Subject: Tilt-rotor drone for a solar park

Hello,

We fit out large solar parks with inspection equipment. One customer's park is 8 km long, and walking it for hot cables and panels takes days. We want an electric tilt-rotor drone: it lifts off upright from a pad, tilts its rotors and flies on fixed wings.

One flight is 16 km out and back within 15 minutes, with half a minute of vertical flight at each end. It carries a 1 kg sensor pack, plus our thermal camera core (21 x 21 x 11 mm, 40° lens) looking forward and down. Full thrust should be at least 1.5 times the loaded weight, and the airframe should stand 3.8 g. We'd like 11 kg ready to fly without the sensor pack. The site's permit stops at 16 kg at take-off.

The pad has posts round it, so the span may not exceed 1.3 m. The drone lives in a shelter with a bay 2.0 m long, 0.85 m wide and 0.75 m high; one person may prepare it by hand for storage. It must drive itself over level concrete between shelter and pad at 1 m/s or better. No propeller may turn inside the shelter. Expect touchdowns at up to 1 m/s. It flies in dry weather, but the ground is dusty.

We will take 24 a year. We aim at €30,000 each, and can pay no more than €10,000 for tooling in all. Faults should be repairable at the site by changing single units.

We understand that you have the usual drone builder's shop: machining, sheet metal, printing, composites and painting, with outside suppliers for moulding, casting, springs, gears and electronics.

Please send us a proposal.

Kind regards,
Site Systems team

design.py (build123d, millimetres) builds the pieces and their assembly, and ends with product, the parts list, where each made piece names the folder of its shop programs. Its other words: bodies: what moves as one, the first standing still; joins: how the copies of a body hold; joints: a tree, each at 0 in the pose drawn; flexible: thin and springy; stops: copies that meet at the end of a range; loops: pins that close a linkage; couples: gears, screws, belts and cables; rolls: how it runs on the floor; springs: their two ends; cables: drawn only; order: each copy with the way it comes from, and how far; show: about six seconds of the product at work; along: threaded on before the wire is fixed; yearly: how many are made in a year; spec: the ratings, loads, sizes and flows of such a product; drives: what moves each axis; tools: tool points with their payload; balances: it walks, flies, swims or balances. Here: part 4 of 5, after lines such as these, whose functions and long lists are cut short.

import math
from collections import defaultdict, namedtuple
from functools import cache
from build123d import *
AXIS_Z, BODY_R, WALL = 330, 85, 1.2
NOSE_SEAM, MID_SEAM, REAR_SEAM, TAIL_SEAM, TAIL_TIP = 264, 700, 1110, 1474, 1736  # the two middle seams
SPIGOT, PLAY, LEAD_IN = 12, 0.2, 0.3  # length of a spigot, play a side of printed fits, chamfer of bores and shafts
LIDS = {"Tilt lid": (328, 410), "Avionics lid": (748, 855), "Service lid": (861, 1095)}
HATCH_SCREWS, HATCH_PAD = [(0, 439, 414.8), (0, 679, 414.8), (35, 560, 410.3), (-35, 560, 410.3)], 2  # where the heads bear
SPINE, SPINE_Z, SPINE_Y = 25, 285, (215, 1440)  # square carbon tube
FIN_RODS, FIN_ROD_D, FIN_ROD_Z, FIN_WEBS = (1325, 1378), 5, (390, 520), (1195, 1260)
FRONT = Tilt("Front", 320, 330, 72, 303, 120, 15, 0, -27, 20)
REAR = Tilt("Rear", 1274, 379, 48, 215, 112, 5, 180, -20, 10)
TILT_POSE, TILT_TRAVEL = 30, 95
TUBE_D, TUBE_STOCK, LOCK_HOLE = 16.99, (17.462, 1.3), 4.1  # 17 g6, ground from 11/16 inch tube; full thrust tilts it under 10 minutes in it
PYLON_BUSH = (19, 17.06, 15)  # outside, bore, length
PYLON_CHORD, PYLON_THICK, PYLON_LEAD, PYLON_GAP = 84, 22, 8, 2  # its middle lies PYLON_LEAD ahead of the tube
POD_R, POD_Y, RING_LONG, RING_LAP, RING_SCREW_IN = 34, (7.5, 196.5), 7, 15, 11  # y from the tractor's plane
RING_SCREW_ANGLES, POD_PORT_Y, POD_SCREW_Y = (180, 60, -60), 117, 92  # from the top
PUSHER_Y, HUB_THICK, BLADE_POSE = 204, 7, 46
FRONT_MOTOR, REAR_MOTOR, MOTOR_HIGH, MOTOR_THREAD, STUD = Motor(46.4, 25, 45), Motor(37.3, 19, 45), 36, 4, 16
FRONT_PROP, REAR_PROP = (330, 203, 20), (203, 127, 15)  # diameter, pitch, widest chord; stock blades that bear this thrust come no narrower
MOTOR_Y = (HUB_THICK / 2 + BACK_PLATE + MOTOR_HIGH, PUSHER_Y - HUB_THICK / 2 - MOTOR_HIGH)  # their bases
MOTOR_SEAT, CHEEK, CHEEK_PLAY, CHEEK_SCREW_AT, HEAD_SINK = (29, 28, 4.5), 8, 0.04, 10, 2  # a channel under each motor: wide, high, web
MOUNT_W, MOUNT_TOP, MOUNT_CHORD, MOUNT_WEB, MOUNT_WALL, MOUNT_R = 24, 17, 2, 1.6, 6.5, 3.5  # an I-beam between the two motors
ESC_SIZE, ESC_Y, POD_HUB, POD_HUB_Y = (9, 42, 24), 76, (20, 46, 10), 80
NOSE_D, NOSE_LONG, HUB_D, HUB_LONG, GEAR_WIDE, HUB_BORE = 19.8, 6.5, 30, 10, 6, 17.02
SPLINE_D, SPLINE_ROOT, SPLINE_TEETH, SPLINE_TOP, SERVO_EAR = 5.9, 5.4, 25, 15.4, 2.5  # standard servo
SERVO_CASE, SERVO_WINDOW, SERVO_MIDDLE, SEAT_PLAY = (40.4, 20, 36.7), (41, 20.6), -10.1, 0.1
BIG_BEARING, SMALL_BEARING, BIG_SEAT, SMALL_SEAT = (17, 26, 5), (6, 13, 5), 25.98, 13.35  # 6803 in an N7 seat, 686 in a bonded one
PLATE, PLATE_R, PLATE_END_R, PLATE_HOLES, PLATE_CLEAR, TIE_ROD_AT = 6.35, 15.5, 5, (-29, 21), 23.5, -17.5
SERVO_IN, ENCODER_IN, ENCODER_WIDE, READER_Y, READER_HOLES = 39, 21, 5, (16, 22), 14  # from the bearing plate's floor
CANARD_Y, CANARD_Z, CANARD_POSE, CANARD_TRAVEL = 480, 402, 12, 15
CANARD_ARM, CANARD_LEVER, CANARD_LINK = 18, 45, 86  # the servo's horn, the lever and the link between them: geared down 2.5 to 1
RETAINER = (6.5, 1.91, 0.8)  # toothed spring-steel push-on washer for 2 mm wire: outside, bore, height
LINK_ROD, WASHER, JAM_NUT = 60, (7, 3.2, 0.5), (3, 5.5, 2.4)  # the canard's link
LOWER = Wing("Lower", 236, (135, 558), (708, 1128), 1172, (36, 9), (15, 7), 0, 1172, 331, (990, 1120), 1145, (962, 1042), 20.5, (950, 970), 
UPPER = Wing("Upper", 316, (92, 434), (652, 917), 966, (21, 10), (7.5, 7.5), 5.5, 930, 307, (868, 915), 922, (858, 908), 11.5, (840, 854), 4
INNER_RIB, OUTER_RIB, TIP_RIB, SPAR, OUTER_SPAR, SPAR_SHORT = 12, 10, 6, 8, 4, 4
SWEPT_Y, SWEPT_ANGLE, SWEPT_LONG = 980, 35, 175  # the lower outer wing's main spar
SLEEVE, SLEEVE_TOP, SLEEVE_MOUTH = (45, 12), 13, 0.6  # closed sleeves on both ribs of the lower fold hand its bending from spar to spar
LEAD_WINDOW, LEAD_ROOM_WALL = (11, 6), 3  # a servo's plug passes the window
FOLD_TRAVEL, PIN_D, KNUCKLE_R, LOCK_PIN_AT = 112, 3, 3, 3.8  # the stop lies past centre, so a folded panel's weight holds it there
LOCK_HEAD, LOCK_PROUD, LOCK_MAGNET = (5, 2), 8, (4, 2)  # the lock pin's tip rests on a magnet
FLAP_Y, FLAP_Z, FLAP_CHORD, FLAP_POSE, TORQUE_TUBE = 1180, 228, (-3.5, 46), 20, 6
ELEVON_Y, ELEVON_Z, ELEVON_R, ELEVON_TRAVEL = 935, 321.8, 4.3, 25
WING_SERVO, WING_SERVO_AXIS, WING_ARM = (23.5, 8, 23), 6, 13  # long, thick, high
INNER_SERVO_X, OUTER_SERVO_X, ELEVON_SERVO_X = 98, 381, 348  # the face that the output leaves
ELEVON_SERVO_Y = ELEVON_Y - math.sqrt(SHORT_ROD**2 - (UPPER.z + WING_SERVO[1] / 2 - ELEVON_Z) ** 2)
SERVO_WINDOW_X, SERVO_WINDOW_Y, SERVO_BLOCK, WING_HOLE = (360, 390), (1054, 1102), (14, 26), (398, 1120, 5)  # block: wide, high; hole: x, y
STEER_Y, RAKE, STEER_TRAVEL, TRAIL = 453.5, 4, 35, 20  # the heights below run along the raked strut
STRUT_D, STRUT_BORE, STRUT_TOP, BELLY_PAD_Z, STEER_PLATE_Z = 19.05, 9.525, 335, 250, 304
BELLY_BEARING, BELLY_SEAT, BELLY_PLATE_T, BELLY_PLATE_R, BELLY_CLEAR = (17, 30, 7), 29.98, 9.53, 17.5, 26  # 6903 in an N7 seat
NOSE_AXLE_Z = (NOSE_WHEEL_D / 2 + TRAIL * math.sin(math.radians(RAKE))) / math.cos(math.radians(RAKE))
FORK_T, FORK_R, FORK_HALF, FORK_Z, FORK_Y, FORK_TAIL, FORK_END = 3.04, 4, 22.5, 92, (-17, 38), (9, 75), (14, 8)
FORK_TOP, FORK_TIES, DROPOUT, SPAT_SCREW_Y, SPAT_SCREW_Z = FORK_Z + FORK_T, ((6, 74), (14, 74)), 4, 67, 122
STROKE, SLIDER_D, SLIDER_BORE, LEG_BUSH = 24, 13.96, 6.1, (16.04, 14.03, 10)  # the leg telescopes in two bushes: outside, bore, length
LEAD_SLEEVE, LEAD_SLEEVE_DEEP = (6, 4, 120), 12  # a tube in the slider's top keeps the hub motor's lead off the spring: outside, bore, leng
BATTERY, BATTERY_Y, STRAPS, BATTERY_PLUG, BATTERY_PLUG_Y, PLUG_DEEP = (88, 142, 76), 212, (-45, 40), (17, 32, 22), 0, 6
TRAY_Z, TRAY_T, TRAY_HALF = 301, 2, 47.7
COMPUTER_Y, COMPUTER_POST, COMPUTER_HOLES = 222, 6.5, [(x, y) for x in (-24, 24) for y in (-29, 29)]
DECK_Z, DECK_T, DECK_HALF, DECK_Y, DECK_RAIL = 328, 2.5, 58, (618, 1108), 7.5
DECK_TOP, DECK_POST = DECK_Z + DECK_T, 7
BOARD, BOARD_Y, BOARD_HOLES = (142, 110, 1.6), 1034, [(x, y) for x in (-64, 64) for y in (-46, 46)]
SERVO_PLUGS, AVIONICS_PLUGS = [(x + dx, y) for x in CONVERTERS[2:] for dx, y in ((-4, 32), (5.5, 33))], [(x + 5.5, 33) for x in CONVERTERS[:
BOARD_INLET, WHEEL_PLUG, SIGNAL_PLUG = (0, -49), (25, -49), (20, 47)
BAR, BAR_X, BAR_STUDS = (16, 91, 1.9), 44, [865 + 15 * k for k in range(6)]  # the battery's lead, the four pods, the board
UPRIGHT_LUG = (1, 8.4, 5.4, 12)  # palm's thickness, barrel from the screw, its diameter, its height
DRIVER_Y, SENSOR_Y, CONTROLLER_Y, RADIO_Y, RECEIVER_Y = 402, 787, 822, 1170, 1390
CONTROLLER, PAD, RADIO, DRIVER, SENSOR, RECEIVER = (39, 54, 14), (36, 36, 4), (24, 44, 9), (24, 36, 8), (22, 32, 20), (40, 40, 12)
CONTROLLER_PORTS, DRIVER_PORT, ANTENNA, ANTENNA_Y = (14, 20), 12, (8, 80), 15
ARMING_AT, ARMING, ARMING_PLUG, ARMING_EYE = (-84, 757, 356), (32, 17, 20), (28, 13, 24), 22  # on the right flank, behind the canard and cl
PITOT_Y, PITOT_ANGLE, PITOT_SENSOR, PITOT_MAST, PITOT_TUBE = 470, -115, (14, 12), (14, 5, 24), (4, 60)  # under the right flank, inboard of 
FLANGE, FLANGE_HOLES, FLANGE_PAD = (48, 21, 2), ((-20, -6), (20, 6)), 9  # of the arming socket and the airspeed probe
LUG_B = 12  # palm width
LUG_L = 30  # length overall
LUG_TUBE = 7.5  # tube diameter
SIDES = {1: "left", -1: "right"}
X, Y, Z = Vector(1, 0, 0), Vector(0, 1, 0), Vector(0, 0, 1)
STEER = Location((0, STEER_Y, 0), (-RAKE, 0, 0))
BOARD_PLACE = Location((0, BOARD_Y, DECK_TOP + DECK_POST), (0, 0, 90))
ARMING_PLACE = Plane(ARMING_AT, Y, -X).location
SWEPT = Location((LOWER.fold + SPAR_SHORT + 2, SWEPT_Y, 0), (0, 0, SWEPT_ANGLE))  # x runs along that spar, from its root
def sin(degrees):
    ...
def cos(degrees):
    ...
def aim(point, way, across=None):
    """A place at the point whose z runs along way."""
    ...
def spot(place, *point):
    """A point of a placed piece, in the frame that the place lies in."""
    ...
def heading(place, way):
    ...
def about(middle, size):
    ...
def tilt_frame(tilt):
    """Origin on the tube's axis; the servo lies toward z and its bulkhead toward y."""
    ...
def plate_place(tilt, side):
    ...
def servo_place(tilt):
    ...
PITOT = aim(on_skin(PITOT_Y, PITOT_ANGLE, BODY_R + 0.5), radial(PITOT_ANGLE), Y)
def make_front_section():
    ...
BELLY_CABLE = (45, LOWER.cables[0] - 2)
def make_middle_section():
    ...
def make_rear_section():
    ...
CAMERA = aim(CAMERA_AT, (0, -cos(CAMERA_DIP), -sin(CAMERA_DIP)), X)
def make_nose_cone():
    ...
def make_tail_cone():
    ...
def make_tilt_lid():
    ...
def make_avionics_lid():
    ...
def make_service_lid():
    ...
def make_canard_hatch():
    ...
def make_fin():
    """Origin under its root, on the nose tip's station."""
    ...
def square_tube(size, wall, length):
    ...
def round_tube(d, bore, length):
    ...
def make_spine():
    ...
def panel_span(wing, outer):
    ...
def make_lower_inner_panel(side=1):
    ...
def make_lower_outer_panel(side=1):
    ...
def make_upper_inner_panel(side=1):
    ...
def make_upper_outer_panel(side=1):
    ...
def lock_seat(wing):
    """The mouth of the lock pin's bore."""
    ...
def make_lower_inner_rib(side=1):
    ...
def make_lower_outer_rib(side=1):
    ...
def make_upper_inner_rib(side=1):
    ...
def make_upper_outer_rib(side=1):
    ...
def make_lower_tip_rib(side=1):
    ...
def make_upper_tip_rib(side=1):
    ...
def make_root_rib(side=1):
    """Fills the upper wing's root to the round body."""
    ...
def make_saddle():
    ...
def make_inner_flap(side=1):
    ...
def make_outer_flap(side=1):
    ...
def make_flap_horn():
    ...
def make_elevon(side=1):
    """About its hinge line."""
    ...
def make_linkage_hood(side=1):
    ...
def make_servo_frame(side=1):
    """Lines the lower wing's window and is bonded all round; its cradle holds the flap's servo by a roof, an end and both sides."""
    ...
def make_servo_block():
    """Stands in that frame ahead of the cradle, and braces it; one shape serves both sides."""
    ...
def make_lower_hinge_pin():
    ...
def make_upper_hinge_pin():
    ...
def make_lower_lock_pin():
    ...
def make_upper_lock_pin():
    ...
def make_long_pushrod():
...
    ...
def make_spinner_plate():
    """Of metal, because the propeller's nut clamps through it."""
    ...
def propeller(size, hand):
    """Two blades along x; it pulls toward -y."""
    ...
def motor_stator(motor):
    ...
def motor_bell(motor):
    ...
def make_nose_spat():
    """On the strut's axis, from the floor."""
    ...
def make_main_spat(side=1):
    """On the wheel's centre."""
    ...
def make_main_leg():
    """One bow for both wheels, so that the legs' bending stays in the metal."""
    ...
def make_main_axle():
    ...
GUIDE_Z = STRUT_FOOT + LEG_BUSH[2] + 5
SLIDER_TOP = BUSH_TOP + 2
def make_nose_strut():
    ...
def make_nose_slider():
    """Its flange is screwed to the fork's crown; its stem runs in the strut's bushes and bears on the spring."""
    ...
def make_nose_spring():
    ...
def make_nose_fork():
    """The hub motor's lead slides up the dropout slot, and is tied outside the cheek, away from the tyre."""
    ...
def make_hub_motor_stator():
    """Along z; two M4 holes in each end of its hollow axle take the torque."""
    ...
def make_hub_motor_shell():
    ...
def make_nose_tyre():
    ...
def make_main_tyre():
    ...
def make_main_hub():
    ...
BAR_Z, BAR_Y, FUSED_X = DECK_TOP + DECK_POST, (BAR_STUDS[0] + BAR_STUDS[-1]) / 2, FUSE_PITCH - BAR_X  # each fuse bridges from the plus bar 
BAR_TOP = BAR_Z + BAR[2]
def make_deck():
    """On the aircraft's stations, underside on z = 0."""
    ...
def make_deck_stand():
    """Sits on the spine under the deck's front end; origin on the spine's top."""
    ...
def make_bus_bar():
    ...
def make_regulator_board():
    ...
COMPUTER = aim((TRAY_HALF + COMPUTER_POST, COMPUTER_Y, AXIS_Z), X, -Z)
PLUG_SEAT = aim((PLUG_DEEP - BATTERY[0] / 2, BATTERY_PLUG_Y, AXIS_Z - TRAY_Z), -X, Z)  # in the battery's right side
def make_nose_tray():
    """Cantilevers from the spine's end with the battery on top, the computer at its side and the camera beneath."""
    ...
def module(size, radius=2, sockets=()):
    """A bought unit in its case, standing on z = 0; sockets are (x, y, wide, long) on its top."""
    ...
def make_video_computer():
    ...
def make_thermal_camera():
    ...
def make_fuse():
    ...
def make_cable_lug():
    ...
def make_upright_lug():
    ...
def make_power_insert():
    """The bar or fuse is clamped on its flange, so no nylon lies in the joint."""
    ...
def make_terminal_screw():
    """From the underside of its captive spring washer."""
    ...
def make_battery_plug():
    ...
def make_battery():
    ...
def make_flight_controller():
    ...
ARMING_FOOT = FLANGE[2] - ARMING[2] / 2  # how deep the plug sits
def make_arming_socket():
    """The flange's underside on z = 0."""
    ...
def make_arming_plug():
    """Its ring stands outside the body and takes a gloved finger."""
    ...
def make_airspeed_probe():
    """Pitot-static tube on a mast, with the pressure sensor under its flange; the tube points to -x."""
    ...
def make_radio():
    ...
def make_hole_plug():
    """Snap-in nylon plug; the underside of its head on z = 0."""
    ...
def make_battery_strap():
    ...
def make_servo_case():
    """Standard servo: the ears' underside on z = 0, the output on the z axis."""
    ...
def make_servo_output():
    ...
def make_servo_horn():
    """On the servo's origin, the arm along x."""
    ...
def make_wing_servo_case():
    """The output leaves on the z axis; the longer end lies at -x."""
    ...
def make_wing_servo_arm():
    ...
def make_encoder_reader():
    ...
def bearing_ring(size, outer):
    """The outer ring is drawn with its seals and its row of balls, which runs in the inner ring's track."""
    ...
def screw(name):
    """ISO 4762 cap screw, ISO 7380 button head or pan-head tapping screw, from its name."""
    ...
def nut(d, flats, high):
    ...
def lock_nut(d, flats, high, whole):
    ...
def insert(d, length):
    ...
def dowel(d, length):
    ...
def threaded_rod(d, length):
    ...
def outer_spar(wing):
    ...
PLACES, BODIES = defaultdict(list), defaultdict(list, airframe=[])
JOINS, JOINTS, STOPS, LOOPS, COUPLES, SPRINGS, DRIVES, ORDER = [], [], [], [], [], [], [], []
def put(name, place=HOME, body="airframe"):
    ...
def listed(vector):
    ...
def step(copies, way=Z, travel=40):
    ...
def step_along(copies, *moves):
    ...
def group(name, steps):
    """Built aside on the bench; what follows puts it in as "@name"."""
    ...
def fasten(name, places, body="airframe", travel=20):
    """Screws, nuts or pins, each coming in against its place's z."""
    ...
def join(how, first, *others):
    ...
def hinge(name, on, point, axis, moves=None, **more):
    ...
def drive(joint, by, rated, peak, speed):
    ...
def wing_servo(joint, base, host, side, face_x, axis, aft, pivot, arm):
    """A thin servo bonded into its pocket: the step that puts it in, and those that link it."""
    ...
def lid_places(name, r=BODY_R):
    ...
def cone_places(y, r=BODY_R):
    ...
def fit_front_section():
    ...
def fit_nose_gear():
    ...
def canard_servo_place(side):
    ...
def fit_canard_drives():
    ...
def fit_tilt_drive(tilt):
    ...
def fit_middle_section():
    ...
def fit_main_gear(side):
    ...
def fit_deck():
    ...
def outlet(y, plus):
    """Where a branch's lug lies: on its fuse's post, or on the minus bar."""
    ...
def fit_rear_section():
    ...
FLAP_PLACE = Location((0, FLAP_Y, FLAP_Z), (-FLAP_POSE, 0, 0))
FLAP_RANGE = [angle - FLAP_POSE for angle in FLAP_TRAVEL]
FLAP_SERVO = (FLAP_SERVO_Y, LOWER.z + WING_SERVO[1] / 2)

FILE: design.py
def fit_inner_wings():
    for wing in (LOWER, UPPER):
        level = Location((0, 0, wing.z))
        spars = [f"{wing.name} spar-{k}" for k in (1, 2)]
        for side, hand in SIDES.items():
            root = put(f"Root rib {hand}", level) if wing is UPPER else "Saddle-1"
            if wing is UPPER:
                join("glue", root, "Middle section-1", *spars)
                ORDER.append(step(root, X * side, 230))
            core, rib = put(f"{wing.name} inner panel {hand}", level), put(f"{wing.name} inner rib {hand}", level)
            join("glue", core, root, rib, *spars)
            join("glue", rib, *spars)
            ORDER.extend([step(core, X * side, 220), step(rib, X * side, SLEEVE[0] + 20)])
    # The inner flaps and their horn are bonded to one torque tube, which is also their hinge pin
    halves = [put(f"Inner flap {hand}", FLAP_PLACE, "flap") for hand in SIDES.values()]
    lever, tube = put("Flap horn", Location((INNER_SERVO_X + 2, FLAP_Y, FLAP_Z)), "flap"), put("Torque tube", aim((3 - LOWER.fold, FLAP_Y, FLAP_Z), X), "flap")
    join("glue", tube, lever, *halves)
    hinge("flap", "airframe", FLAP_PLACE.position, -X, range=FLAP_RANGE)
    servo, links = wing_servo("flap", "airframe", "Saddle-1", 1, INNER_SERVO_X, FLAP_SERVO, -1, (FLAP_Y, FLAP_Z), -1)
    ORDER.extend([*(step(half, Y, 30) for half in halves), step(lever, -Z, 30), step(tube, X, 2 * LOWER.fold), servo, *links])


def fit_outer_wing(wing, side):
    hand, level = SIDES[side], Location((0, 0, wing.z))
    body, x0 = f"{hand} {wing.name.lower()} fold", panel_span(wing, True)[0]
    rib, core, tip = (put(f"{wing.name} {part} {hand}", level, body) for part in ("outer rib", "outer panel", "tip rib"))
    spar = put(f"{wing.name} outer spar", aim((side * (wing.fold + SPAR_SHORT), wing.outer_spar, wing.z + OUTER_SPAR / 2), X * side, Y), body)
    join("glue", core, rib, tip, spar)
    join("glue", spar, rib, tip)
    steps = [step(rib), step(spar, -Z, 20), step(core, Z, 30), step(tip, X * side, 15)]
    if wing is LOWER:
        along = Vector(side * cos(SWEPT_ANGLE), sin(SWEPT_ANGLE))
        swept = put("Swept spar", aim((side * SWEPT.position.X, SWEPT_Y, wing.z + SPAR / 2), along, Z), body)
        frame = put(f"Servo frame {hand}", level, body)
        block = put("Servo block", Location((side * (SERVO_WINDOW_X[1] - WALL - SERVO_BLOCK[0] / 2), SERVO_WINDOW_Y[0] + WALL, wing.z)), body)
        join("glue", swept, rib, core)
        join("glue", frame, core, block)
        steps[1:1] = [step(swept, along, SLEEVE[0] + 5)]
        steps += [step(frame, -Z, 30), step(block, Z, 30)]
        joint, pivot, pin, ends, limits = f"{hand} outer flap", (FLAP_Y, FLAP_Z), "Dowel 3x16", (wing.fold + 3 + 16, wing.x[1] - 16), FLAP_RANGE
        surface = put(f"Outer flap {hand}", FLAP_PLACE, joint)
        servo, links = wing_servo(joint, body, frame, side, OUTER_SERVO_X, FLAP_SERVO, -1, pivot, -1)
    else:
        joint, pivot, pin, ends, limits = f"{hand} elevon", (ELEVON_Y, ELEVON_Z), "Dowel 2x16", (wing.fold + 2 + 16, wing.x[1] - 16), [-ELEVON_TRAVEL, ELEVON_TRAVEL]
        surface = put(f"Elevon {hand}", Location((0, *pivot)), joint)
        servo, links = wing_servo(joint, body, core, side, ELEVON_SERVO_X, (ELEVON_SERVO_Y, wing.z + WING_SERVO[1] / 2), 1, pivot, 1)
        hood = put(f"Linkage hood {hand}", level, body)
        join("glue", core, hood)
        links.append(step(hood))
    pins = fasten(pin, [aim((side * x, *pivot), X * (side * way)) for x, way in zip(ends, (-1, 1))], body, 30)
    join("glue", rib, pins[0]["put"][0])
    join("glue", tip, pins[1]["put"][0])
    hinge(joint, body, Vector(side * x0, *pivot), -X, range=limits)
    unit = group(body, [*steps, step(surface, Y, 40), *pins, servo, *links])
    axis = Vector(side * wing.fold, wing.hinge[1], wing.z + wing.hinge_z)
    inner, site = f"{wing.name} inner rib {hand}-1", lock_seat(wing)
    at_lock = lambda y: aim((side * site.X, site.Y + y, wing.z + site.Z), Y)
    pivot_pin, lock, magnet = put(f"{wing.name} hinge pin", aim(axis, -Y)), put(f"{wing.name} lock pin", at_lock(-LOCK_PROUD), body + " lock"), put("Lock magnet", at_lock(wing.lock))
    join("glue", inner, pivot_pin, magnet)
    ORDER.extend([step(magnet, -Z, 12), step(unit, X * side, 30), step(pivot_pin, -Y, 160), step(lock, -Y, wing.lock + 20)])
    JOINTS.append({"name": body + " lock", "type": "slide", "on": "airframe", "moves": body + " lock", "at": listed(at_lock(0).position), "axis": listed(-Y),
                   "range": [0, wing.lock + 10], "comes_out": True})  # the magnet keeps the pin in, and the airflow pushes it home
    after = {body + " lock": wing.lock + 10, **({f"{hand} upper fold": FOLD_TRAVEL} if wing is LOWER else {})}
    hinge(body, "airframe", axis, Y * -side, range=[0, FOLD_TRAVEL], holds_by=[lock, rib], after=after)
    STOPS.extend({"joint": body, "at": angle, "between": [rib, inner]} for angle in (0, FOLD_TRAVEL))


def pod_frame(tilt, side):
    return Location((side * tilt.pod_x, tilt.y, tilt.z), (-TILT_POSE, 0, 0)) * Location((0, -tilt.station, tilt.offset))


def fit_pod(tilt, side):
    hand, body, pod = SIDES[side], f"{tilt.name.lower()} tilt", pod_frame(tilt, side)
    aft, top = heading(pod, Y), heading(pod, Z)
    motor, rating = (FRONT_MOTOR, (0.6, 0.92, 66000)) if tilt is FRONT else (REAR_MOTOR, (0.33, 0.49, 127200))  # at 20 and 30 A; 11000 and 21200 rpm
    # Pylon and collar
    root = plate_place(tilt, side) * Location((0, 0, PLATE))
    collar = put(f"{tilt.name} collar", Location((0, tilt.y - PYLON_LEAD, AXIS_Z), (0, 0, 90 - 90 * side)))
    join("glue", f"{tilt.name} section-1", collar)
    fairing, bush = put(f"{tilt.name} pylon", root), put("Pylon bush", root * Location((0, 0, pylon_length(tilt) - PYLON_BUSH[2])))
    join("glue", fairing, bush)
    ORDER.extend([step(collar, X * side, 260), *fasten(f"{tilt.name} tie rod", [root * Location((TIE_ROD_AT, 0, tie_rod(tilt) - PLATE))], travel=40), step(fairing, X * side, 260)])
    ORDER.extend([*fasten("Lock nut M3", [root * Location((TIE_ROD_AT, 0, pylon_length(tilt) - NUT_RECESS))]), step(bush, X * side, 70)])
    # Power core, shell and end rings
    mount = put(f"{tilt.name} motor mount", pod, body)
    steps, later = [step(mount)], []
    for role, base, way, plane_y in zip(("tractor", "pusher"), motor_places(), (-1, 1), (0, PUSHER_Y)):
        rotor, site = f"{tilt.name.lower()} {hand} {role}", pod * base
        unit = [put(f"{tilt.name} motor stator", site, body), put(f"{tilt.name} motor bell", site, rotor)]
        heads = [site * aim((u, v, HEAD_SINK - MOTOR_SEAT[2]), -Z) for u, v in motor_holes(motor)]
        seated = group(rotor + " motor", [step(put(f"{tilt.name} motor seat", site, body)), step(unit, aft * way, 15), *fasten("Button screw M3x6", heads, body)])
        steps += [step(seated, aft * way, 15), *fasten("Button screw M3x8", [site * place for place in cheek_screws(MOTOR_SEAT[0])], body, 15)]
        blades = pod * Location((0, plane_y, 0), (0, BLADE_POSE, 0))
        if way < 0:
            later.append(step(put("Spinner plate", blades, rotor), -aft, 25))
        later += [step(put(f"{tilt.name} {role}", blades, rotor), aft * way, 25), *fasten("Lock nut M5", [blades * aim((0, way * HUB_THICK / 2, 0), Y * way)], rotor)]
        if way < 0:
            later += [step(put("Spinner", blades, rotor), -aft, 30), *fasten("Tapping screw 2.2x6.5", [blades * aim((0, SPINNER_SCREW_Y, s * SPINNER_SCREW_Z), Z * s) for s in SIDES], rotor)]
        hinge(rotor, body, site.position, aft * -way)
        drive(rotor, unit, *rating)
    controllers = [put("Speed controller", pod * Location((s * (MOUNT_WEB + ESC_SIZE[0]) / 2, ESC_Y, -ESC_SIZE[2] / 2)), body) for s in SIDES]
    power = put("Pod power board", pod * Location((0, POD_HUB_Y, MOUNT_TOP)), body)
    join("glue", mount, power, *controllers)  # double-sided thermal tape on their broad faces, so that a unit can be changed
    steps += [*(step(unit, X * s, 20) for unit, s in zip(controllers, SIDES)), step(power, top, 15), step(put(f"{tilt.name} pod shell {hand}", pod, body), -aft, 215)]
    steps += fasten("Button screw M3x12" if tilt is FRONT else "Button screw M3x20", [pod * aim((0, POD_SCREW_Y, -POD_R), -Z)], body, 25)
    for ring in RING_PLACES:
        steps += [step(put("Pod end ring", pod * ring, body), heading(pod * ring, -Z), 50), *fasten("Tapping screw 2.2x6.5", [pod * ring * place for place in ring_screws()], body)]
    # On the tube it is clamped and plugged in through its hatch
    lock, *clamps = (pod * Location(at) for at in mount_screws(tilt))
    join("clamp", mount, f"{tilt.name} tilt tube-1")
    ORDER.extend([step(group(f"{body} {hand} pod", steps), X * side, 60), *fasten("Cap screw M4x6", [lock], body, 60), *fasten("Cap screw M3x20", clamps, body, 60)])
    ORDER.extend([step(put("Pod hatch", pod, body), top, 15), *fasten("Tapping screw 2.2x6.5", [pod * place for place in pod_hatch_screws()], body), *later])


def tie_rod(tilt):
    return round(pylon_length(tilt) + PLATE - 0.5)


def fit_equipment_and_covers():
    tray, camera, receiver = put("Nose tray"), put("Thermal camera", CAMERA), put("Satellite receiver", Location((0, RECEIVER_Y, SPINE_Z + SPINE / 2)))
    join("glue", "Spine-1", tray)
    join("glue", "Spine-1", receiver)  # double-sided tape, as for the camera
    join("glue", tray, camera)
    steps = [step(tray), step(camera, heading(CAMERA, Z)), step(put("Video computer", COMPUTER), X), *fasten("Tapping screw 2.9x9.5", [COMPUTER * Location((x, y, 1.6)) for x, y in COMPUTER_HOLES], travel=30)]
    ORDER.extend([step(group("nose tray", steps), -Y, 85), step_along(receiver, Z * 5, Y * 130)])
    site = Location((0, BATTERY_Y, TRAY_Z))
    battery, lead, straps = put("Battery", site), put("Battery plug", site * PLUG_SEAT), [put("Battery strap", site * Location((0, y, 0))) for y in STRAPS]
    join("tie", battery, *straps)
    ORDER.extend([step_along(battery, Z * 14, Y * -200), {"put": straps, "in_place": "tied"}, step(lead, -X, 15)])
    for place in (outlet(y, plus) for y in BAR_STUDS[1:] for plus in (True, False)):
        ORDER.extend([step(put("Upright lug", place), Z, 90), *fasten("Terminal screw", [place * Location((0, 0, UPRIGHT_LUG[0]))], travel=90)])
    ORDER.extend([step(put("Nose cone"), -Y, 200), step(put("Tail cone"), Y, 30)])
    ORDER.extend(fasten("Button screw M3x5", cone_places(NOSE_SEAM - SPIGOT / 2) + cone_places(TAIL_SEAM + SPIGOT / 2), travel=12))
    for name in LIDS:
        ORDER.extend([step(put(name), Z, 80), *fasten("Button screw M3x5", lid_places(name), travel=12)])
    ORDER.extend([step(put("Canard hatch")), *fasten("Button screw M3x6", [Location(at) for at in HATCH_SCREWS])])
    # The arming plug goes in last, from outside. Both plugs are held by their sprung contacts and pull out by hand
    plug = put("Arming plug", ARMING_PLACE * Location((0, 0, ARMING_FOOT)))
    join("press", "Arming socket-1", plug)
    join("press", battery, lead)
    ORDER.append(step(plug, -X, 30))


fit_front_section()
fit_nose_gear()
fit_canard_drives()
fit_tilt_drive(FRONT)
fit_middle_section()
for _side in SIDES:
    fit_main_gear(_side)
fit_deck()
fit_rear_section()
fit_tilt_drive(REAR)
fit_inner_wings()
for _side in SIDES:
    fit_outer_wing(UPPER, _side)
    fit_outer_wing(LOWER, _side)
for _side in SIDES:
    fit_pod(FRONT, _side)
    fit_pod(REAR, _side)
fit_equipment_and_covers()


# ======================================================================== harness
# Signal leads end in keyed plugs. A pod's plus lead ends in a socket and its minus lead in a pin, so they can't be swapped; these pass the tilt
# tube singly, drawn in by a cord before the pod goes on. All are tied to the deck's rails or the spine.
# The small plugs, the ties and the sleeves at the tilt tubes' slots are left out, and a lead of several cores is one cable
CABLES, CABLE_BEND = [], 3.7  # bend radius in diameters
MAIN_WIRE, POD_WIRE, PHASE_WIRE, SIGNAL_WIRE, FLAT_LEAD = 6, 4, 2.8, 2.5, 1.5  # 16, 4 and 2 mm2 in silicone; the wing servos' leads are flat
RED, BLACK_LEAD, YELLOW, ORANGE, GREY_LEAD = (f"{colour} rubber" for colour in ("red", "black", "yellow", "orange", "grey"))
BOARD_TOP, PORT_Z = BAR_Z + BOARD[2], DECK_TOP + PAD[2] + CONTROLLER[2] + 1
LANE_X, LANE_Z, LANE_PITCH, LOW_Z = 56, 370, 3, 364  # signal leads run stacked along each side, clear of the lids; LOW_Z passes under them


def cable(d, colour, corners, body="airframe", moving=0):
    """Straight runs with round bends; the first corners, as many as moving says, go with the body."""
    points = [Vector(corner) for corner in corners]
    ways = [(b - a).normalized() for a, b in zip(points, points[1:])]
    through = []
    for k, point in enumerate(points):
        before, after = ways[max(k - 1, 0)], ways[min(k, len(ways) - 1)]
        reach = CABLE_BEND * d * (after - before).length / (after + before).length
        ends = [(point - before * reach, before), (point + after * reach, after)] if reach > 0.05 else [(point, after)]
        through += [[body if k < moving else "airframe", listed(at), listed(way)] for at, way in ends]
    CABLES.append({"d": d, "finish": colour, "through": through})


def beside(corners, offset):
    """The corners of a wire that runs parallel to these in the same bundle."""
    points = [Vector(corner) for corner in corners]
    line = [points[0] + offset]
    for a, b, c in zip(points, points[1:], [*points[2:], None]):
        way = (b - a).normalized()
        mitre = way if c is None else way + (c - b).normalized()
        line.append(line[-1] + way * ((b - line[-1]).dot(mitre) / way.dot(mitre)))
    return line[1:]


def down_to(x, y, z, height):
    return [(x, y, height), (x, y, z)]


def lane(side, k, *ys):
    return [(side * LANE_X, y, LANE_Z + k * LANE_PITCH) for y in ys]


def to_board(plug, height):
    x, y, _ = spot(BOARD_PLACE, *plug, 0)
    return down_to(x, y, BOARD_TOP, height)


def lane_to_board(side, k, start, plug):
    """Along a lane from start, and off it just short of the plug."""
    y = BOARD_Y + plug[0]
    return [*lane(side, k, start, y + math.copysign(20, start - y)), *to_board(plug, LANE_Z + k * LANE_PITCH)]


def to_controller(x, y, height):
    return down_to(x, CONTROLLER_Y + y, PORT_Z, height)


def to_outlet(y, plus, height):
    return down_to(*spot(outlet(y, plus), UPRIGHT_LUG[1], 0, UPRIGHT_LUG[3]), height)


def wire_pod(tilt, side):
    """Plus, minus and signal through the tilt tube to the pod's power board, from it to both controllers, then three phases to each motor."""
    body, pod, frame = f"{tilt.name.lower()} tilt", pod_frame(tilt, side), tilt_frame(tilt)
    in_pod = lambda *corners: [spot(pod, side * x, y, z) for x, y, z in corners]
    middle, slot = Vector(side * tilt.floor, tilt.y, tilt.z), Vector(side * tilt.slot, tilt.y, tilt.z)
    inside = [middle, *in_pod((22.5, tilt.station, -tilt.offset), (21, tilt.station - 16, 14))]
    port_x, board_x, board_z, face = side * CONTROLLER_PORTS[0], POD_HUB[0] / 2, MOUNT_TOP + POD_HUB[2] / 2, MOUNT_WEB / 2 + ESC_SIZE[0]
    if tilt is FRONT:
        loop, inlets, run = 34, (100, 90, 85), [(52, 290, 288), (52, 640, 288), (68, 740, 312), (68, 790, 312), (68, 826, 356)]
        stud, signal = BAR_STUDS[1 if side < 0 else 2], to_controller(port_x, -5, 361)
    else:
        loop, inlets, run = 31, (86, 92, 97), [(30, 1322, 385), (48, 1322, 300), (48, 1190, 300), (68, 1120, 356), (68, 965, 356)]
        stud, signal = BAR_STUDS[3 if side < 0 else 4], [(side * 68, 850, LOW_Z + 2), *to_controller(port_x, 7, LOW_Z + 2)]
    outside = [middle, slot, slot + heading(frame, SLOT_WAY) * loop, *((side * x, y, z) for x, y, z in run)]
    wires = [(POD_WIRE, RED, (1.2, 2.1), to_outlet(stud, True, 372)), (POD_WIRE, BLACK_LEAD, (1.2, -2.1), to_outlet(stud, False, 380)), (SIGNAL_WIRE, GREY_LEAD, (-2.6, 0), signal)]
    for k, (d, colour, (ahead, across), tail) in enumerate(wires):
        offset = heading(frame, -SLOT_WAY * ahead + X.cross(SLOT_WAY) * across)
        cable(d, colour, [*in_pod((board_x, inlets[k], board_z + 1)), *beside(inside, offset)[::-1], *beside(outside, offset), *tail], body, 4)
        y = ESC_Y + 4 * (k - 1.5)
        for s in SIDES:
            cable(min(d, PHASE_WIRE), colour, in_pod((s * board_x, y, board_z), (s * 22, y, board_z), (s * 22, y, -2), (s * face, y, -2)), body, 4)
    for k, colour in enumerate((RED, YELLOW, BLACK_LEAD)):
        x, z = (MOTOR_SEAT[0] + PHASE_WIRE) / 2 + 0.1, 3 * (k - 1)
        cable(PHASE_WIRE, colour, in_pod((x, MOTOR_Y[0], z), (x + 1, 57, z), (face, 64, z)), body, 3)
        cable(PHASE_WIRE, colour, in_pod((-x, MOTOR_Y[1], z), (-x, 150, z), (-x, 132, z + 9), (-x - 1, 96, z + 9), (-face, 89, z + 7)), body, 5)


def wire_supply():
    """From the battery's plug along the spine's right side and up through the deck; minus crosses over the spine."""
    x, y, z = spot(Location((0, BATTERY_Y, TRAY_Z)) * PLUG_SEAT, 0, BATTERY_PLUG[1] / 2, 15.5)
    first, second = (spot(ARMING_PLACE, s * ARMING_PLUG[0] / 4, 0, FLANGE[2] - ARMING[2]) for s in (-1, 1))
    face, back = about(SENSOR_Y, SENSOR[1])
    level = lambda side, *ys: [(side * BAR_X, along, BAR_TOP + LUG_TUBE / 2) for along in ys]
    lug, turn = BAR_STUDS[0] + LUG_B / 2 - LUG_L, X * 24
    cable(MAIN_WIRE, RED, [(x, y, z - 4), (x, 282, z - 4), (-33, 334, 289), (-33, 690, 289), first + turn + Z * (289 - first.Z), first + turn, first])
    cable(MAIN_WIRE, RED, [second, second + turn, second + turn + Y * 32, *level(-1, lug - 15, lug)])
    cable(MAIN_WIRE, BLACK_LEAD, [(x, y, z + 4), (x, 286, z + 4), (-33, 338, 296), (-33, 630, 296), (-24, 664, 312), (BAR_X, 698, 312), (BAR_X, 726, 312), *level(1, face - 11, face)])
    cable(MAIN_WIRE, BLACK_LEAD, level(1, back, lug))
    for plus, colour, x, z in ((True, RED, -2.5, 374), (False, BLACK_LEAD, 2.5, 370)):
        cable(POD_WIRE, colour, [*to_outlet(BAR_STUDS[-1], plus, z)[::-1], *to_board((BOARD_INLET[0] + x, BOARD_INLET[1]), z)])


def wire_servos():
    lead = (SERVO_MIDDLE + 20.2, 0, -22)  # where it leaves a standard servo
    plugs = dict(zip(("front tilt", "flap", "steering", "left elevon", "right canard", "right elevon", "left canard", "left outer flap", "rear tilt", "right outer flap"), SERVO_PLUGS))
    runs = {}
    start = spot(servo_place(FRONT), *lead)
    runs["front tilt"] = [start, start - Y * 10, (-15, start.Y - 10, start.Z), (-15, 385, start.Z), *lane_to_board(-1, 1, 465, plugs["front tilt"])]
    start = spot(servo_place(REAR), *lead)
    runs["rear tilt"] = [start, start + Y * 10, (-50, start.Y + 10, start.Z), (-50, 1200, start.Z), *lane_to_board(-1, 0, 1125, plugs["rear tilt"])]
    start = spot(STEER * Location((0, 0, STEER_PLATE_Z)) * STEER_SERVO, *lead)
    runs["steering"] = [start, start + heading(STEER, Y) * 20, (38, 600, 287), *lane_to_board(1, 0, 608, plugs["steering"])]
    wing_z, (belly_x, belly_y) = LOWER.z + 4, BELLY_CABLE

    def from_belly(x, y, name):
        beside_deck = math.copysign(DECK_HALF + 3, x)
        return [(x, belly_y, 246), (x, belly_y, 296), (beside_deck, y, 318), (beside_deck, y, LOW_Z), *to_board(plugs[name], LOW_Z)]

    def over_the_fold(wing, side, servo_x):
        (inner, outer), z, turn = wing.cables, wing.z + 4, wing.fold - INNER_RIB / 2 + 1.5
        return [(side * x, y, z) for x, y in ((servo_x - WING_SERVO[2], outer), (wing.fold + OUTER_RIB - LEAD_ROOM_WALL, outer), (turn, outer), (turn, inner))]

    flat = {"flap": [(INNER_SERVO_X - WING_SERVO[2], LOWER.cables[1], wing_z), (60, LOWER.cables[1], wing_z), *from_belly(belly_x - 2, 1000, "flap")]}
    for side, hand in SIDES.items():
        start, k = spot(canard_servo_place(side), *lead), int(side > 0)
        runs[f"{hand} canard"] = [start, start - Y * 10, *lane_to_board(side, k, start.Y - 10, plugs[f"{hand} canard"])]
        name, y = f"{hand} outer flap", LOWER.cables[0]
        flat[name] = [*over_the_fold(LOWER, side, OUTER_SERVO_X), (side * 122, y, wing_z), (side * 108, y, 246), *from_belly(side * (belly_x + 2), 1048, name)]
        name, x, y = f"{hand} elevon", side * (DECK_HALF + 3), UPPER.cables[0]
        flat[name] = [*over_the_fold(UPPER, side, ELEVON_SERVO_X), (x, y, UPPER.z + 4), (x, y, DECK_TOP + 12), (x, 975, DECK_TOP + 12), (x, 985, LOW_Z + 2), *to_board(plugs[name], LOW_Z + 2)]
    for corners in runs.values():
        cable(SIGNAL_WIRE, ORANGE, corners)
    for name, corners in flat.items():
        folds = {"outer flap": "lower", "elevon": "upper"}.get(name.partition(" ")[2])
        cable(FLAT_LEAD, ORANGE, corners, f"{name.split()[0]} {folds} fold", 2 if folds else 0)

def wire_avionics():
    port_y = CONTROLLER_PORTS[1]

    def from_the_front(side, k, x, start=440):
        z = LANE_Z + k * LANE_PITCH
        return [*lane(side, k, start, 735), (x, 752, z), *to_controller(x, -port_y, z)]

    def from_the_rear(side, x):
        return [*lane(side, 4, 1125, 880), *to_controller(x, port_y, LANE_Z + 4 * LANE_PITCH)]

    # Hub motor: out of its axle, up the outside of the fork, over its crown and through slider and sleeve; the loop over the strut takes up the stroke
    outside, on_cheek, over_crown = FORK_HALF + 10.5, FORK_HALF + FORK_T + 2, FORK_TOP + 1.5
    stem = [(FORK_HALF, TRAIL, NOSE_AXLE_Z), (outside, TRAIL, NOSE_AXLE_Z), (on_cheek, 10, FORK_Z - 18), (on_cheek, 0, over_crown), (-1.5, 0, over_crown), (0, -1.3, GUIDE_Z),
            (0, 0, SLIDER_TOP - LEAD_SLEEVE_DEEP), (0, 0, STRUT_TOP + 18)]
    driver_z = SPINE_Z + SPINE / 2 + DRIVER[2] + 1
    cable(SIGNAL_WIRE, BLACK_LEAD, [*(spot(STEER, *corner) for corner in stem), *down_to(0, DRIVER_Y + DRIVER_PORT, driver_z, STRUT_TOP + 18)], "nose leg", len(stem))
    cable(SIGNAL_WIRE, BLACK_LEAD, [*down_to(0, DRIVER_Y - DRIVER_PORT, driver_z, 345)[::-1], *lane_to_board(1, 2, 460, WHEEL_PLUG)])
    # Tilt encoders and satellite receiver
    front, rear = (spot(tilt_frame(tilt), ENCODER_IN - tilt.floor, READER_Y[1], 0) for tilt in (FRONT, REAR))
    cable(SIGNAL_WIRE, GREY_LEAD, [front, front + Y * 55, *from_the_front(-1, 2, -10)])
    cable(SIGNAL_WIRE, GREY_LEAD, [rear, rear - Y * 65, *from_the_rear(-1, -12)])
    start = Vector(0, RECEIVER_Y - RECEIVER[1] / 2, SPINE_Z + SPINE / 2 + RECEIVER[2] / 2)
    cable(SIGNAL_WIRE, GREY_LEAD, [start, start - Y * 20, (0, 1320, 324), (0, 1200, 324), *from_the_rear(1, 12)])
    # Nose: camera and video computer
    behind, socket = spot(CAMERA, 0, 0, -14), spot(COMPUTER, 0, -32, 4.5)
    cable(SIGNAL_WIRE, BLACK_LEAD, [CAMERA.position, behind, behind + X * 36, socket - Y * 13 - Z * 35, socket - Y * 13, socket])

    def from_the_computer(offset):
        start = spot(COMPUTER, -2 * offset, 32, 4.5)
        return [start, start + Y * 28, (28, 305, 317 + offset), (28, 385, 317 + offset)]

    cable(SIGNAL_WIRE, RED, [*from_the_computer(-1.5), *lane_to_board(1, 3, 445, AVIONICS_PLUGS[1])])
    cable(SIGNAL_WIRE, GREY_LEAD, [*from_the_computer(1.5), *from_the_front(1, 4, 2)])
    # Video link to the radio, along the belly
    start, socket = spot(COMPUTER, 9, 32, 4.5), SPINE_Z + SPINE / 2 + RADIO[2] + 1
    belly = [(40, 330, 274), (40, 385, 274), (30, 470, 264), (30, 600, 264), (30, 720, 288), (30, RADIO_Y - 35, 288), (26, RADIO_Y, 326)]
    cable(SIGNAL_WIRE, YELLOW, [start, start + Y * 15, *belly, *down_to(4, RADIO_Y, socket, 326)])
    # The battery's cell voltages and temperature, and the airspeed
    start = Vector(-28, BATTERY_Y + BATTERY[1] / 2, 356)
    cable(SIGNAL_WIRE, YELLOW, [start, start + Y * 100, *from_the_front(-1, 3, -6)])
    start, z = spot(PITOT, 0, 0, -PITOT_SENSOR[1]), LANE_Z + 4 * LANE_PITCH
    cable(SIGNAL_WIRE, GREY_LEAD, [start, start + heading(PITOT, -Z) * 12, (-46, PITOT_Y, z), *from_the_front(-1, 4, -2, PITOT_Y + 30)])
    # Flight controller
    cable(POD_WIRE, GREY_LEAD, [*to_board(SIGNAL_PLUG, 386)[::-1], *to_controller(0, port_y, 386)])
    cable(SIGNAL_WIRE, RED, [*to_board(AVIONICS_PLUGS[0], 378)[::-1], *to_controller(-6, port_y, 378)])
    cable(SIGNAL_WIRE, GREY_LEAD, [*down_to(-4, RADIO_Y, socket, 392)[::-1], *to_controller(6, port_y, 392)])
    cable(SIGNAL_WIRE, GREY_LEAD, [*down_to(BAR_X, SENSOR_Y, DECK_TOP + SENSOR[2] + 1, LOW_Z)[::-1], *to_controller(11, -port_y, LOW_Z)])


for _side in SIDES:
    wire_pod(FRONT, _side)
    wire_pod(REAR, _side)
wire_supply()
wire_servos()
wire_avionics()


def copies(name, piece):
    return [place * piece for place in PLACES[name]]


if __name__ == "__main__":
    assembly = Compound(children=[
        *copies("Front section", make_front_section()),  # Front section
        *copies("Spine", make_spine()),  # Spine
        *copies("Wheel driver", module(DRIVER, 2, [(0, s * DRIVER_PORT, 16, 6) for s in SIDES])),  # Wheel driver
        *copies("Insert M3", insert(3, 4)),  # Insert M3
        *copies("Airspeed probe", make_airspeed_probe()),  # Airspeed probe
        *copies("Belly plate", make_belly_plate()),  # Belly plate
        *copies("Bearing 6903 outer ring", bearing_ring(BELLY_BEARING, True)),  # Bearing 6903 outer ring
        *copies("Bearing 6903 inner ring", bearing_ring(BELLY_BEARING, False)),  # Bearing 6903 inner ring
        *copies("Tapping screw 2.9x16", screw("TAPPING 2.9x16")),  # Tapping screw 2.9x16
        *copies("Bearing plate", make_bearing_plate()),  # Bearing plate
        *copies("Bearing 6803 outer ring", bearing_ring(BIG_BEARING, True)),  # Bearing 6803 outer ring
        *copies("Bearing 6803 inner ring", bearing_ring(BIG_BEARING, False)),  # Bearing 6803 inner ring
        *copies("Tapping screw 2.9x13", screw("TAPPING 2.9x13")),  # Tapping screw 2.9x13
        *copies("Steering plate", make_steering_plate()),  # Steering plate
        *copies("Servo case", make_servo_case()),  # Servo case
        *copies("Servo output", make_servo_output()),  # Servo output
        *copies("Pinion", make_pinion()),  # Pinion
        *copies("Cap screw M3x6", screw("ISO4762 M3x6")),  # Cap screw M3x6
        *copies("Button screw M3x8", screw("ISO7380 M3x8")),  # Button screw M3x8
        *copies("Gear", make_gear()),  # Gear
        *copies("Nose fork", make_nose_fork()),  # Nose fork
        *copies("Nose slider", make_nose_slider()),  # Nose slider
        *copies("Nose spring", make_nose_spring()),  # Nose spring
        *copies("Nose strut", make_nose_strut()),  # Nose strut
        *copies("Lead sleeve", round_tube(*LEAD_SLEEVE)),  # Lead sleeve
        *copies("Strut bush", round_tube(*LEG_BUSH)),  # Strut bush
        *copies("Cap screw M4x5", screw("ISO4762 M4x5")),  # Cap screw M4x5
        *copies("Hub motor stator", make_hub_motor_stator()),  # Hub motor stator
        *copies("Hub motor shell", make_hub_motor_shell()),  # Hub motor shell
        *copies("Nose tyre", make_nose_tyre()),  # Nose tyre
        *copies("Cap screw M3x12", screw("ISO4762 M3x12")),  # Cap screw M3x12
        *copies("Cap screw M4x8", screw("ISO4762 M4x8")),  # Cap screw M4x8
        *copies("Button screw M4x10", screw("ISO7380 M4x10")),  # Button screw M4x10
        *copies("Nose spat", make_nose_spat()),  # Nose spat
        *copies("Button screw M3x30", screw("ISO7380 M3x30")),  # Button screw M3x30
        *copies("Cap screw M4x6", screw("ISO4762 M4x6")),  # Cap screw M4x6
        *copies("Canard servo tray", make_canard_servo_tray()),  # Canard servo tray
        *copies("Servo horn", make_servo_horn()),  # Servo horn
        *copies("Button screw M3x6", screw("ISO7380 M3x6")),  # Button screw M3x6
        *copies("Bearing 686 outer ring", bearing_ring(SMALL_BEARING, True)),  # Bearing 686 outer ring
        *copies("Bearing 686 inner ring", bearing_ring(SMALL_BEARING, False)),  # Bearing 686 inner ring
        *copies("Tapping screw 2.9x9.5", screw("TAPPING 2.9x9.5")),  # Tapping screw 2.9x9.5
        *copies("Canard lever", make_canard_lever()),  # Canard lever
        *copies("Canard spacer", make_canard_spacer()),  # Canard spacer
        *copies("Canard", make_canard()),  # Canard
        *copies("Canard shaft", make_canard_shaft()),  # Canard shaft
        *copies("Dowel 2x12", dowel(2, 12)),  # Dowel 2x12
        *copies("Link rod", threaded_rod(3, LINK_ROD)),  # Link rod
        *copies("Nut M3", nut(*JAM_NUT)),  # Nut M3
        *copies("Rod end body", make_rod_end_body()),  # Rod end body
        *copies("Rod end ball", make_rod_end_ball()),  # Rod end ball
        *copies("Washer M3", round_tube(*WASHER)),  # Washer M3
        *copies("Button screw M3x10", screw("ISO7380 M3x10")),  # Button screw M3x10
        *copies("Encoder reader", make_encoder_reader()),  # Encoder reader
        *copies("Shaft collar", make_shaft_collar()),  # Shaft collar
        *copies("Encoder ring", round_tube(HUB_D, TUBE_D + 0.1, ENCODER_WIDE)),  # Encoder ring
        *copies("Hole plug", make_hole_plug()),  # Hole plug
        *copies("Front tilt tube", make_front_tilt_tube()),  # Front tilt tube
        *copies("Tapping screw 3.5x13", screw("TAPPING 3.5x13")),  # Tapping screw 3.5x13
        *copies("Middle section", make_middle_section()),  # Middle section
        *copies("Insert M5", insert(5, 10)),  # Insert M5
        *copies("Saddle", make_saddle()),  # Saddle
        *copies("Button screw M5x25", screw("ISO7380 M5x25")),  # Button screw M5x25
        *copies("Lower spar", square_tube(SPAR, 1, 2 * (LOWER.fold - SPAR_SHORT))),  # Lower spar
        *copies("Upper spar", square_tube(SPAR, 1, 2 * (UPPER.fold - SPAR_SHORT))),  # Upper spar
        *copies("Main leg", make_main_leg()),  # Main leg
        *copies("Button screw M5x45", screw("ISO7380 M5x45")),  # Button screw M5x45
        *copies("Main hub", make_main_hub()),  # Main hub
        *copies("Main tyre", make_main_tyre()),  # Main tyre
        *copies("Main axle", make_main_axle()),  # Main axle
        *copies("Main spat left", make_main_spat()),  # Main spat left
        *copies("Cap screw M4x12", screw("ISO4762 M4x12")),  # Cap screw M4x12
        *copies("Button screw M4x16", screw("ISO7380 M4x16")),  # Button screw M4x16
        *copies("Main spat right", make_main_spat(-1)),  # Main spat right
        *copies("Deck stand", make_deck_stand()),  # Deck stand
        *copies("Deck", make_deck()),  # Deck
        *copies("Power insert", make_power_insert()),  # Power insert
        *copies("Bus bar", make_bus_bar()),  # Bus bar
        *copies("Pod fuse", make_fuse()),  # Pod fuse
        *copies("Board fuse", make_fuse()),  # Board fuse
        *copies("Cable lug", make_cable_lug()),  # Cable lug
        *copies("Upright lug", make_upright_lug()),  # Upright lug
        *copies("Terminal screw", make_terminal_screw()),  # Terminal screw
        *copies("Regulator board", make_regulator_board()),  # Regulator board
        *copies("Damping pad", module(PAD, 4)),  # Damping pad
        *copies("Radio", make_radio()),  # Radio
        *copies("Arming socket", make_arming_socket()),  # Arming socket
        *copies("Current sensor", module(SENSOR, 2, [(0, 0, 10, 5)])),  # Current sensor
        *copies("Flight controller", make_flight_controller()),  # Flight controller
        *copies("Rear section", make_rear_section()),  # Rear section
        *copies("Fin rod", round_tube(FIN_ROD_D, 0, FIN_ROD_Z[1] - FIN_ROD_Z[0])),  # Fin rod
        *copies("Fin", make_fin()),  # Fin
        *copies("Rear tilt tube", make_rear_tilt_tube()),  # Rear tilt tube
        *copies("Lower inner panel left", make_lower_inner_panel()),  # Lower inner panel left
        *copies("Lower inner rib left", make_lower_inner_rib()),  # Lower inner rib left
        *copies("Lower inner panel right", make_lower_inner_panel(-1)),  # Lower inner panel right
        *copies("Lower inner rib right", make_lower_inner_rib(-1)),  # Lower inner rib right
        *copies("Root rib left", make_root_rib()),  # Root rib left
        *copies("Upper inner panel left", make_upper_inner_panel()),  # Upper inner panel left
        *copies("Upper inner rib left", make_upper_inner_rib()),  # Upper inner rib left
        *copies("Root rib right", make_root_rib(-1)),  # Root rib right
        *copies("Upper inner panel right", make_upper_inner_panel(-1)),  # Upper inner panel right
        *copies("Upper inner rib right", make_upper_inner_rib(-1)),  # Upper inner rib right
        *copies("Inner flap left", make_inner_flap()),  # Inner flap left
        *copies("Inner flap right", make_inner_flap(-1)),  # Inner flap right
        *copies("Flap horn", make_flap_horn()),  # Flap horn
        *copies("Torque tube", round_tube(TORQUE_TUBE, 4, 2 * LOWER.fold - 6)),  # Torque tube
        *copies("Wing servo case", make_wing_servo_case()),  # Wing servo case
        *copies("Wing servo arm", make_wing_servo_arm()),  # Wing servo arm
        *copies("Long pushrod", make_long_pushrod()),  # Long pushrod
        *copies("Rod retainer", round_tube(*RETAINER)),  # Rod retainer
        *copies("Upper outer rib left", make_upper_outer_rib()),  # Upper outer rib left
        *copies("Upper outer panel left", make_upper_outer_panel()),  # Upper outer panel left
        *copies("Upper tip rib left", make_upper_tip_rib()),  # Upper tip rib left
        *copies("Upper outer spar", square_tube(OUTER_SPAR, 0.75, outer_spar(UPPER))),  # Upper outer spar
        *copies("Elevon left", make_elevon()),  # Elevon left
        *copies("Short pushrod", make_short_pushrod()),  # Short pushrod
        *copies("Linkage hood left", make_linkage_hood()),  # Linkage hood left
        *copies("Dowel 2x16", dowel(2, 16)),  # Dowel 2x16
        *copies("Upper hinge pin", make_upper_hinge_pin()),  # Upper hinge pin
        *copies("Upper lock pin", make_upper_lock_pin()),  # Upper lock pin
        *copies("Lock magnet", dowel(*LOCK_MAGNET)),  # Lock magnet
        *copies("Lower outer rib left", make_lower_outer_rib()),  # Lower outer rib left
        *copies("Lower outer panel left", make_lower_outer_panel()),  # Lower outer panel left
        *copies("Lower tip rib left", make_lower_tip_rib()),  # Lower tip rib left
        *copies("Lower outer spar", square_tube(OUTER_SPAR, 0.75, outer_spar(LOWER))),  # Lower outer spar
        *copies("Swept spar", square_tube(SPAR, 1, SWEPT_LONG)),  # Swept spar
        *copies("Servo frame left", make_servo_frame()),  # Servo frame left
        *copies("Servo block", make_servo_block()),  # Servo block
        *copies("Outer flap left", make_outer_flap()),  # Outer flap left
        *copies("Dowel 3x16", dowel(3, 16)),  # Dowel 3x16
        *copies("Lower hinge pin", make_lower_hinge_pin()),  # Lower hinge pin
        *copies("Lower lock pin", make_lower_lock_pin()),  # Lower lock pin
        *copies("Upper outer rib right", make_upper_outer_rib(-1)),  # Upper outer rib right
        *copies("Upper outer panel right", make_upper_outer_panel(-1)),  # Upper outer panel right
        *copies("Upper tip rib right", make_upper_tip_rib(-1)),  # Upper tip rib right
        *copies("Elevon right", make_elevon(-1)),  # Elevon right
        *copies("Linkage hood right", make_linkage_hood(-1)),  # Linkage hood right
        *copies("Lower outer rib right", make_lower_outer_rib(-1)),  # Lower outer rib right
        *copies("Lower outer panel right", make_lower_outer_panel(-1)),  # Lower outer panel right
        *copies("Lower tip rib right", make_lower_tip_rib(-1)),  # Lower tip rib right
        *copies("Servo frame right", make_servo_frame(-1)),  # Servo frame right
        *copies("Outer flap right", make_outer_flap(-1)),  # Outer flap right
        *copies("Front collar", make_front_collar()),  # Front collar
        *copies("Front tie rod", threaded_rod(3, tie_rod(FRONT))),  # Front tie rod
        *copies("Front pylon", make_front_pylon()),  # Front pylon
        *copies("Lock nut M3", lock_nut(3, 5.5, 2.4, 4)),  # Lock nut M3
        *copies("Pylon bush", round_tube(*PYLON_BUSH)),  # Pylon bush
        *copies("Front motor mount", make_front_motor_mount()),  # Front motor mount
        *copies("Front motor seat", make_front_motor_seat()),  # Front motor seat
        *copies("Front motor stator", motor_stator(FRONT_MOTOR)),  # Front motor stator
        *copies("Front motor bell", motor_bell(FRONT_MOTOR)),  # Front motor bell
        *copies("Spinner plate", make_spinner_plate()),  # Spinner plate
        *copies("Front tractor", propeller(FRONT_PROP, 1)),  # Front tractor
        *copies("Lock nut M5", lock_nut(5, 8, 4.7, 6.2)),  # Lock nut M5
        *copies("Spinner", make_spinner()),  # Spinner
        *copies("Tapping screw 2.2x6.5", screw("TAPPING 2.2x6.5")),  # Tapping screw 2.2x6.5
        *copies("Front pusher", propeller(FRONT_PROP, -1)),  # Front pusher
        *copies("Pod power board", module(POD_HUB)),  # Pod power board
        *copies("Pod hatch", make_pod_hatch()),  # Pod hatch
        *copies("Cap screw M3x20", screw("ISO4762 M3x20")),  # Cap screw M3x20
        *copies("Speed controller", module(ESC_SIZE)),  # Speed controller
        *copies("Front pod shell left", make_front_pod_shell()),  # Front pod shell left
        *copies("Button screw M3x12", screw("ISO7380 M3x12")),  # Button screw M3x12
        *copies("Pod end ring", make_pod_end_ring()),  # Pod end ring
        *copies("Rear collar", make_rear_collar()),  # Rear collar
        *copies("Rear tie rod", threaded_rod(3, tie_rod(REAR))),  # Rear tie rod
        *copies("Rear pylon", make_rear_pylon()),  # Rear pylon
        *copies("Rear motor seat", make_rear_motor_seat()),  # Rear motor seat
        *copies("Rear motor stator", motor_stator(REAR_MOTOR)),  # Rear motor stator
        *copies("Rear motor bell", motor_bell(REAR_MOTOR)),  # Rear motor bell
        *copies("Rear tractor", propeller(REAR_PROP, 1)),  # Rear tractor
        *copies("Rear pusher", propeller(REAR_PROP, -1)),  # Rear pusher
        *copies("Rear motor mount", make_rear_motor_mount()),  # Rear motor mount
        *copies("Button screw M3x20", screw("ISO7380 M3x20")),  # Button screw M3x20
        *copies("Rear pod shell left", make_rear_pod_shell()),  # Rear pod shell left
        *copies("Front pod shell right", make_front_pod_shell(-1)),  # Front pod shell right
        *copies("Rear pod shell right", make_rear_pod_shell(-1)),  # Rear pod shell right
        *copies("Nose tray", make_nose_tray()),  # Nose tray
        *copies("Thermal camera", make_thermal_camera()),  # Thermal camera
        *copies("Satellite receiver", module(RECEIVER, 6)),  # Satellite receiver
        *copies("Video computer", make_video_computer()),  # Video computer
        *copies("Battery", make_battery()),  # Battery
        *copies("Battery plug", make_battery_plug()),  # Battery plug
        *copies("Battery strap", make_battery_strap()),  # Battery strap
        *copies("Nose cone", make_nose_cone()),  # Nose cone
        *copies("Tail cone", make_tail_cone()),  # Tail cone
        *copies("Button screw M3x5", screw("ISO7380 M3x5")),  # Button screw M3x5
        *copies("Tilt lid", make_tilt_lid()),  # Tilt lid
        *copies("Avionics lid", make_avionics_lid()),  # Avionics lid
        *copies("Service lid", make_service_lid()),  # Service lid
        *copies("Canard hatch", make_canard_hatch()),  # Canard hatch
        *copies("Arming plug", make_arming_plug()),  # Arming plug
    ])

WHITE, GREY, BLACK = "white paint", "#45484d paint", "#0c0c0e paint"


def made(material, finish, *names):
    return {name: {"folder": name.lower().replace(" ", "_"), "material": material, "finish": finish} for name in names}


def pairs(*names):
    return [f"{name} {hand}" for name in names for hand in SIDES.values()]


def bought(what, material, finish, grams, threads=None):
    return {"bought": what, "material": material, "finish": finish, "grams": grams, **({"threads": threads} if threads else {})}


def tapped(d, start, end, male=False):
    return {"male": male, "d": d, "pitch": {3: 0.5, 4: 0.7, 5: 0.8}[d], "from": list(start), "to": list(end)}


def carbon(what, grams):
    return bought(what, "carbon fibre", "black plastic", grams)


def motor_pieces(tilt, motor, what, grams):
    return {f"{tilt.name} motor stator": bought(what, "copper on silicon steel", "copper", grams[0], [tapped(3, (x, y, 0), (x, y, MOTOR_THREAD)) for x, y in motor_holes(motor)]),
            f"{tilt.name} motor bell": bought(what, "aluminium and steel", "black anodised", grams[1], [tapped(5, (0, 0, MOTOR_HIGH), (0, 0, MOTOR_HIGH + STUD), True)])}


SERVO, THIN_SERVO = "hobby servo standard 65 g, digital, 270 deg, 3.2 N m, 7.4 V 4 A", "wing servo 8 mm, metal gears, 0.5 N m, 7.4 V 1 A"
HUB_MOTOR, MAIN_WHEEL = "geared hub motor without freewheel 60 x 36, axle 45, 48 V 40 W, Hall sensors", "model aircraft wheel 135 x 30, bore 8"
ENCODER, ROD_END = "magnetic encoder ring and reader 30, bore 17, absolute 14 bit, 5 V", "female rod end M3, right-hand, bore 3, 2.4 kN"
STANDARDS = {"Cap": "ISO4762", "Button": "ISO7380", "Tapping": "TAPPING"}
ROTORS = [drive["joint"] for drive in DRIVES if drive["joint"].endswith(("tractor", "pusher"))]


def flying(turns, tilt, flap, canard, roll=0):
    return {**{rotor: 360 * turns for rotor in ROTORS}, "front tilt": tilt - TILT_POSE, "rear tilt": tilt - TILT_POSE,
            **{name: flap - FLAP_POSE for name in ("flap", "left outer flap", "right outer flap")},
            "left canard": canard - CANARD_POSE, "right canard": canard - CANARD_POSE, "left elevon": roll, "right elevon": -roll}


product = {
    "name": "Tilt-rotor drone",
    "yearly": 24,
    "pieces": {
        **made("PA12", WHITE, "Nose cone", "Front section", "Middle section", "Rear section", "Tail cone", *LIDS, "Canard hatch", "Fin", "Saddle", "Servo block",
               *pairs("Root rib", "Lower inner rib", "Lower outer rib", "Lower tip rib", "Upper inner rib", "Upper outer rib", "Upper tip rib", "Elevon", "Linkage hood")),
        **made("PA12", GREY, "Front pylon", "Rear pylon", "Pod end ring", "Pod hatch", "Nose spat", "Canard", *pairs("Main spat", "Front pod shell", "Rear pod shell", "Inner flap", "Outer flap")),
        **made("PA12", "#2a2c30 paint", "Front collar", "Rear collar", *pairs("Servo frame")),
        **made("PA12", BLACK, "Spinner"),
        **made("PA12", "grey plastic", "Flap horn", "Deck", "Deck stand", "Nose tray"),
        **made("foam", WHITE, *pairs("Lower inner panel", "Lower outer panel", "Upper inner panel", "Upper outer panel")),
        **made("aluminium 5052-H32", "aluminium", "Spinner plate", "Canard servo tray", "Nose fork"),
        **made("aluminium 6061-T6", "aluminium", "Bearing plate", "Belly plate", "Steering plate", "Front motor mount", "Rear motor mount", "Front motor seat", "Rear motor seat", "Shaft collar", "Canard lever", "Canard spacer"),
        **made("aluminium 7075-T6", WHITE, "Main leg"),
        **made("aluminium 7075-T6", "aluminium", "Gear", "Main axle"),
        **made("aluminium 7075-T6", "dark grey anodised", "Rear tilt tube", "Nose strut", "Nose slider"),
        **made("spring steel", "blackened steel", "Nose spring"),
        **made("brass C360", "brass", "Pinion"),
        **made("alloy steel 42CrMo4", "blackened steel", "Canard shaft"),
        **made("alloy steel 42CrMo4", "zinc steel", "Front tilt tube"),  # its overhang asks for steel's stiffness
        **made("stainless spring steel 301", "stainless steel", "Long pushrod", "Short pushrod"),
        **made("stainless steel 304", "stainless steel", "Lower hinge pin", "Upper hinge pin"),
        **made("stainless steel 430", "stainless steel", "Lower lock pin", "Upper lock pin"),  # a magnetic grade
        **made("copper", "copper", "Bus bar"),
        **made("FR4", "green plastic", "Regulator board"),
        "Spine": carbon("carbon fibre square tube 25 x 25 x 1, 1225 long, cross-drilled 19", 180),
        "Lower spar": carbon("carbon fibre square tube 8 x 8 x 1, 654 long", 28),
        "Upper spar": carbon("carbon fibre square tube 8 x 8 x 1, 606 long", 26),
        "Swept spar": carbon("carbon fibre square tube 8 x 8 x 1, 175 long", 7.5),
        "Lower outer spar": carbon("carbon fibre square tube 4 x 4 x 0.75, 221 long", 3.3),
        "Upper outer spar": carbon("carbon fibre square tube 4 x 4 x 0.75, 121 long", 1.8),
        "Fin rod": carbon("carbon fibre rod 5, 130 long", 4),
        "Torque tube": carbon("carbon fibre tube 6 x 1, braided, 656 long", 16),
        "Front tractor": carbon("carbon propeller 13 x 8, right-hand, bore 5, to 12000 rpm", 24),
        "Front pusher": carbon("carbon propeller 13 x 8, left-hand, bore 5, to 12000 rpm", 24),
        "Rear tractor": carbon("carbon propeller 8 x 5, right-hand, bore 5, to 23000 rpm", 10),
        "Rear pusher": carbon("carbon propeller 8 x 5, left-hand, bore 5, to 23000 rpm", 10),
        **motor_pieces(FRONT, FRONT_MOTOR, "brushless outrunner motor 4020, 300 KV, 50.4 V 30 A, shaft 5", (122, 78)),
        **motor_pieces(REAR, REAR_MOTOR, "brushless outrunner motor 3120, 560 KV, 50.4 V 30 A, shaft 5", (82, 58)),
        "Speed controller": bought("brushless speed controller 12S 40 A", "circuit board in a heat sink", "black plastic", 20),
        "Pod power board": bought("power distribution board 12S 80 A, 3 x 220 uF 63 V low-ESR capacitors, polarised 5.5 mm bullet connectors, keyed signal socket", "circuit board", "black plastic", 16),
        "Pylon bush": bought("wrapped composite bush 17 x 19 x 15", "steel, lined with bronze and PTFE", "tin", 6),
        "Lead sleeve": bought("nylon tube 6 x 1, 120 long", "PA12", "black plastic", 1.9),
        "Strut bush": bought("wrapped composite bush 14 x 16 x 10", "steel, lined with bronze and PTFE", "tin", 3.4),
        "Servo case": bought(SERVO, "pa6, glass-filled", "black plastic", 63.8),
        "Servo output": bought(SERVO, "brass", "brass", 1.2, [tapped(3, (0, 0, SPLINE_TOP), (0, 0, SPLINE_TOP - 4.8))]),
        "Servo horn": bought("servo horn, 25 teeth, 18 long, tapped M3", "aluminium", "red anodised", 2, [tapped(3, (CANARD_ARM, 0, SPLINE_TOP + 2), (CANARD_ARM, 0, SPLINE_TOP - 1))]),
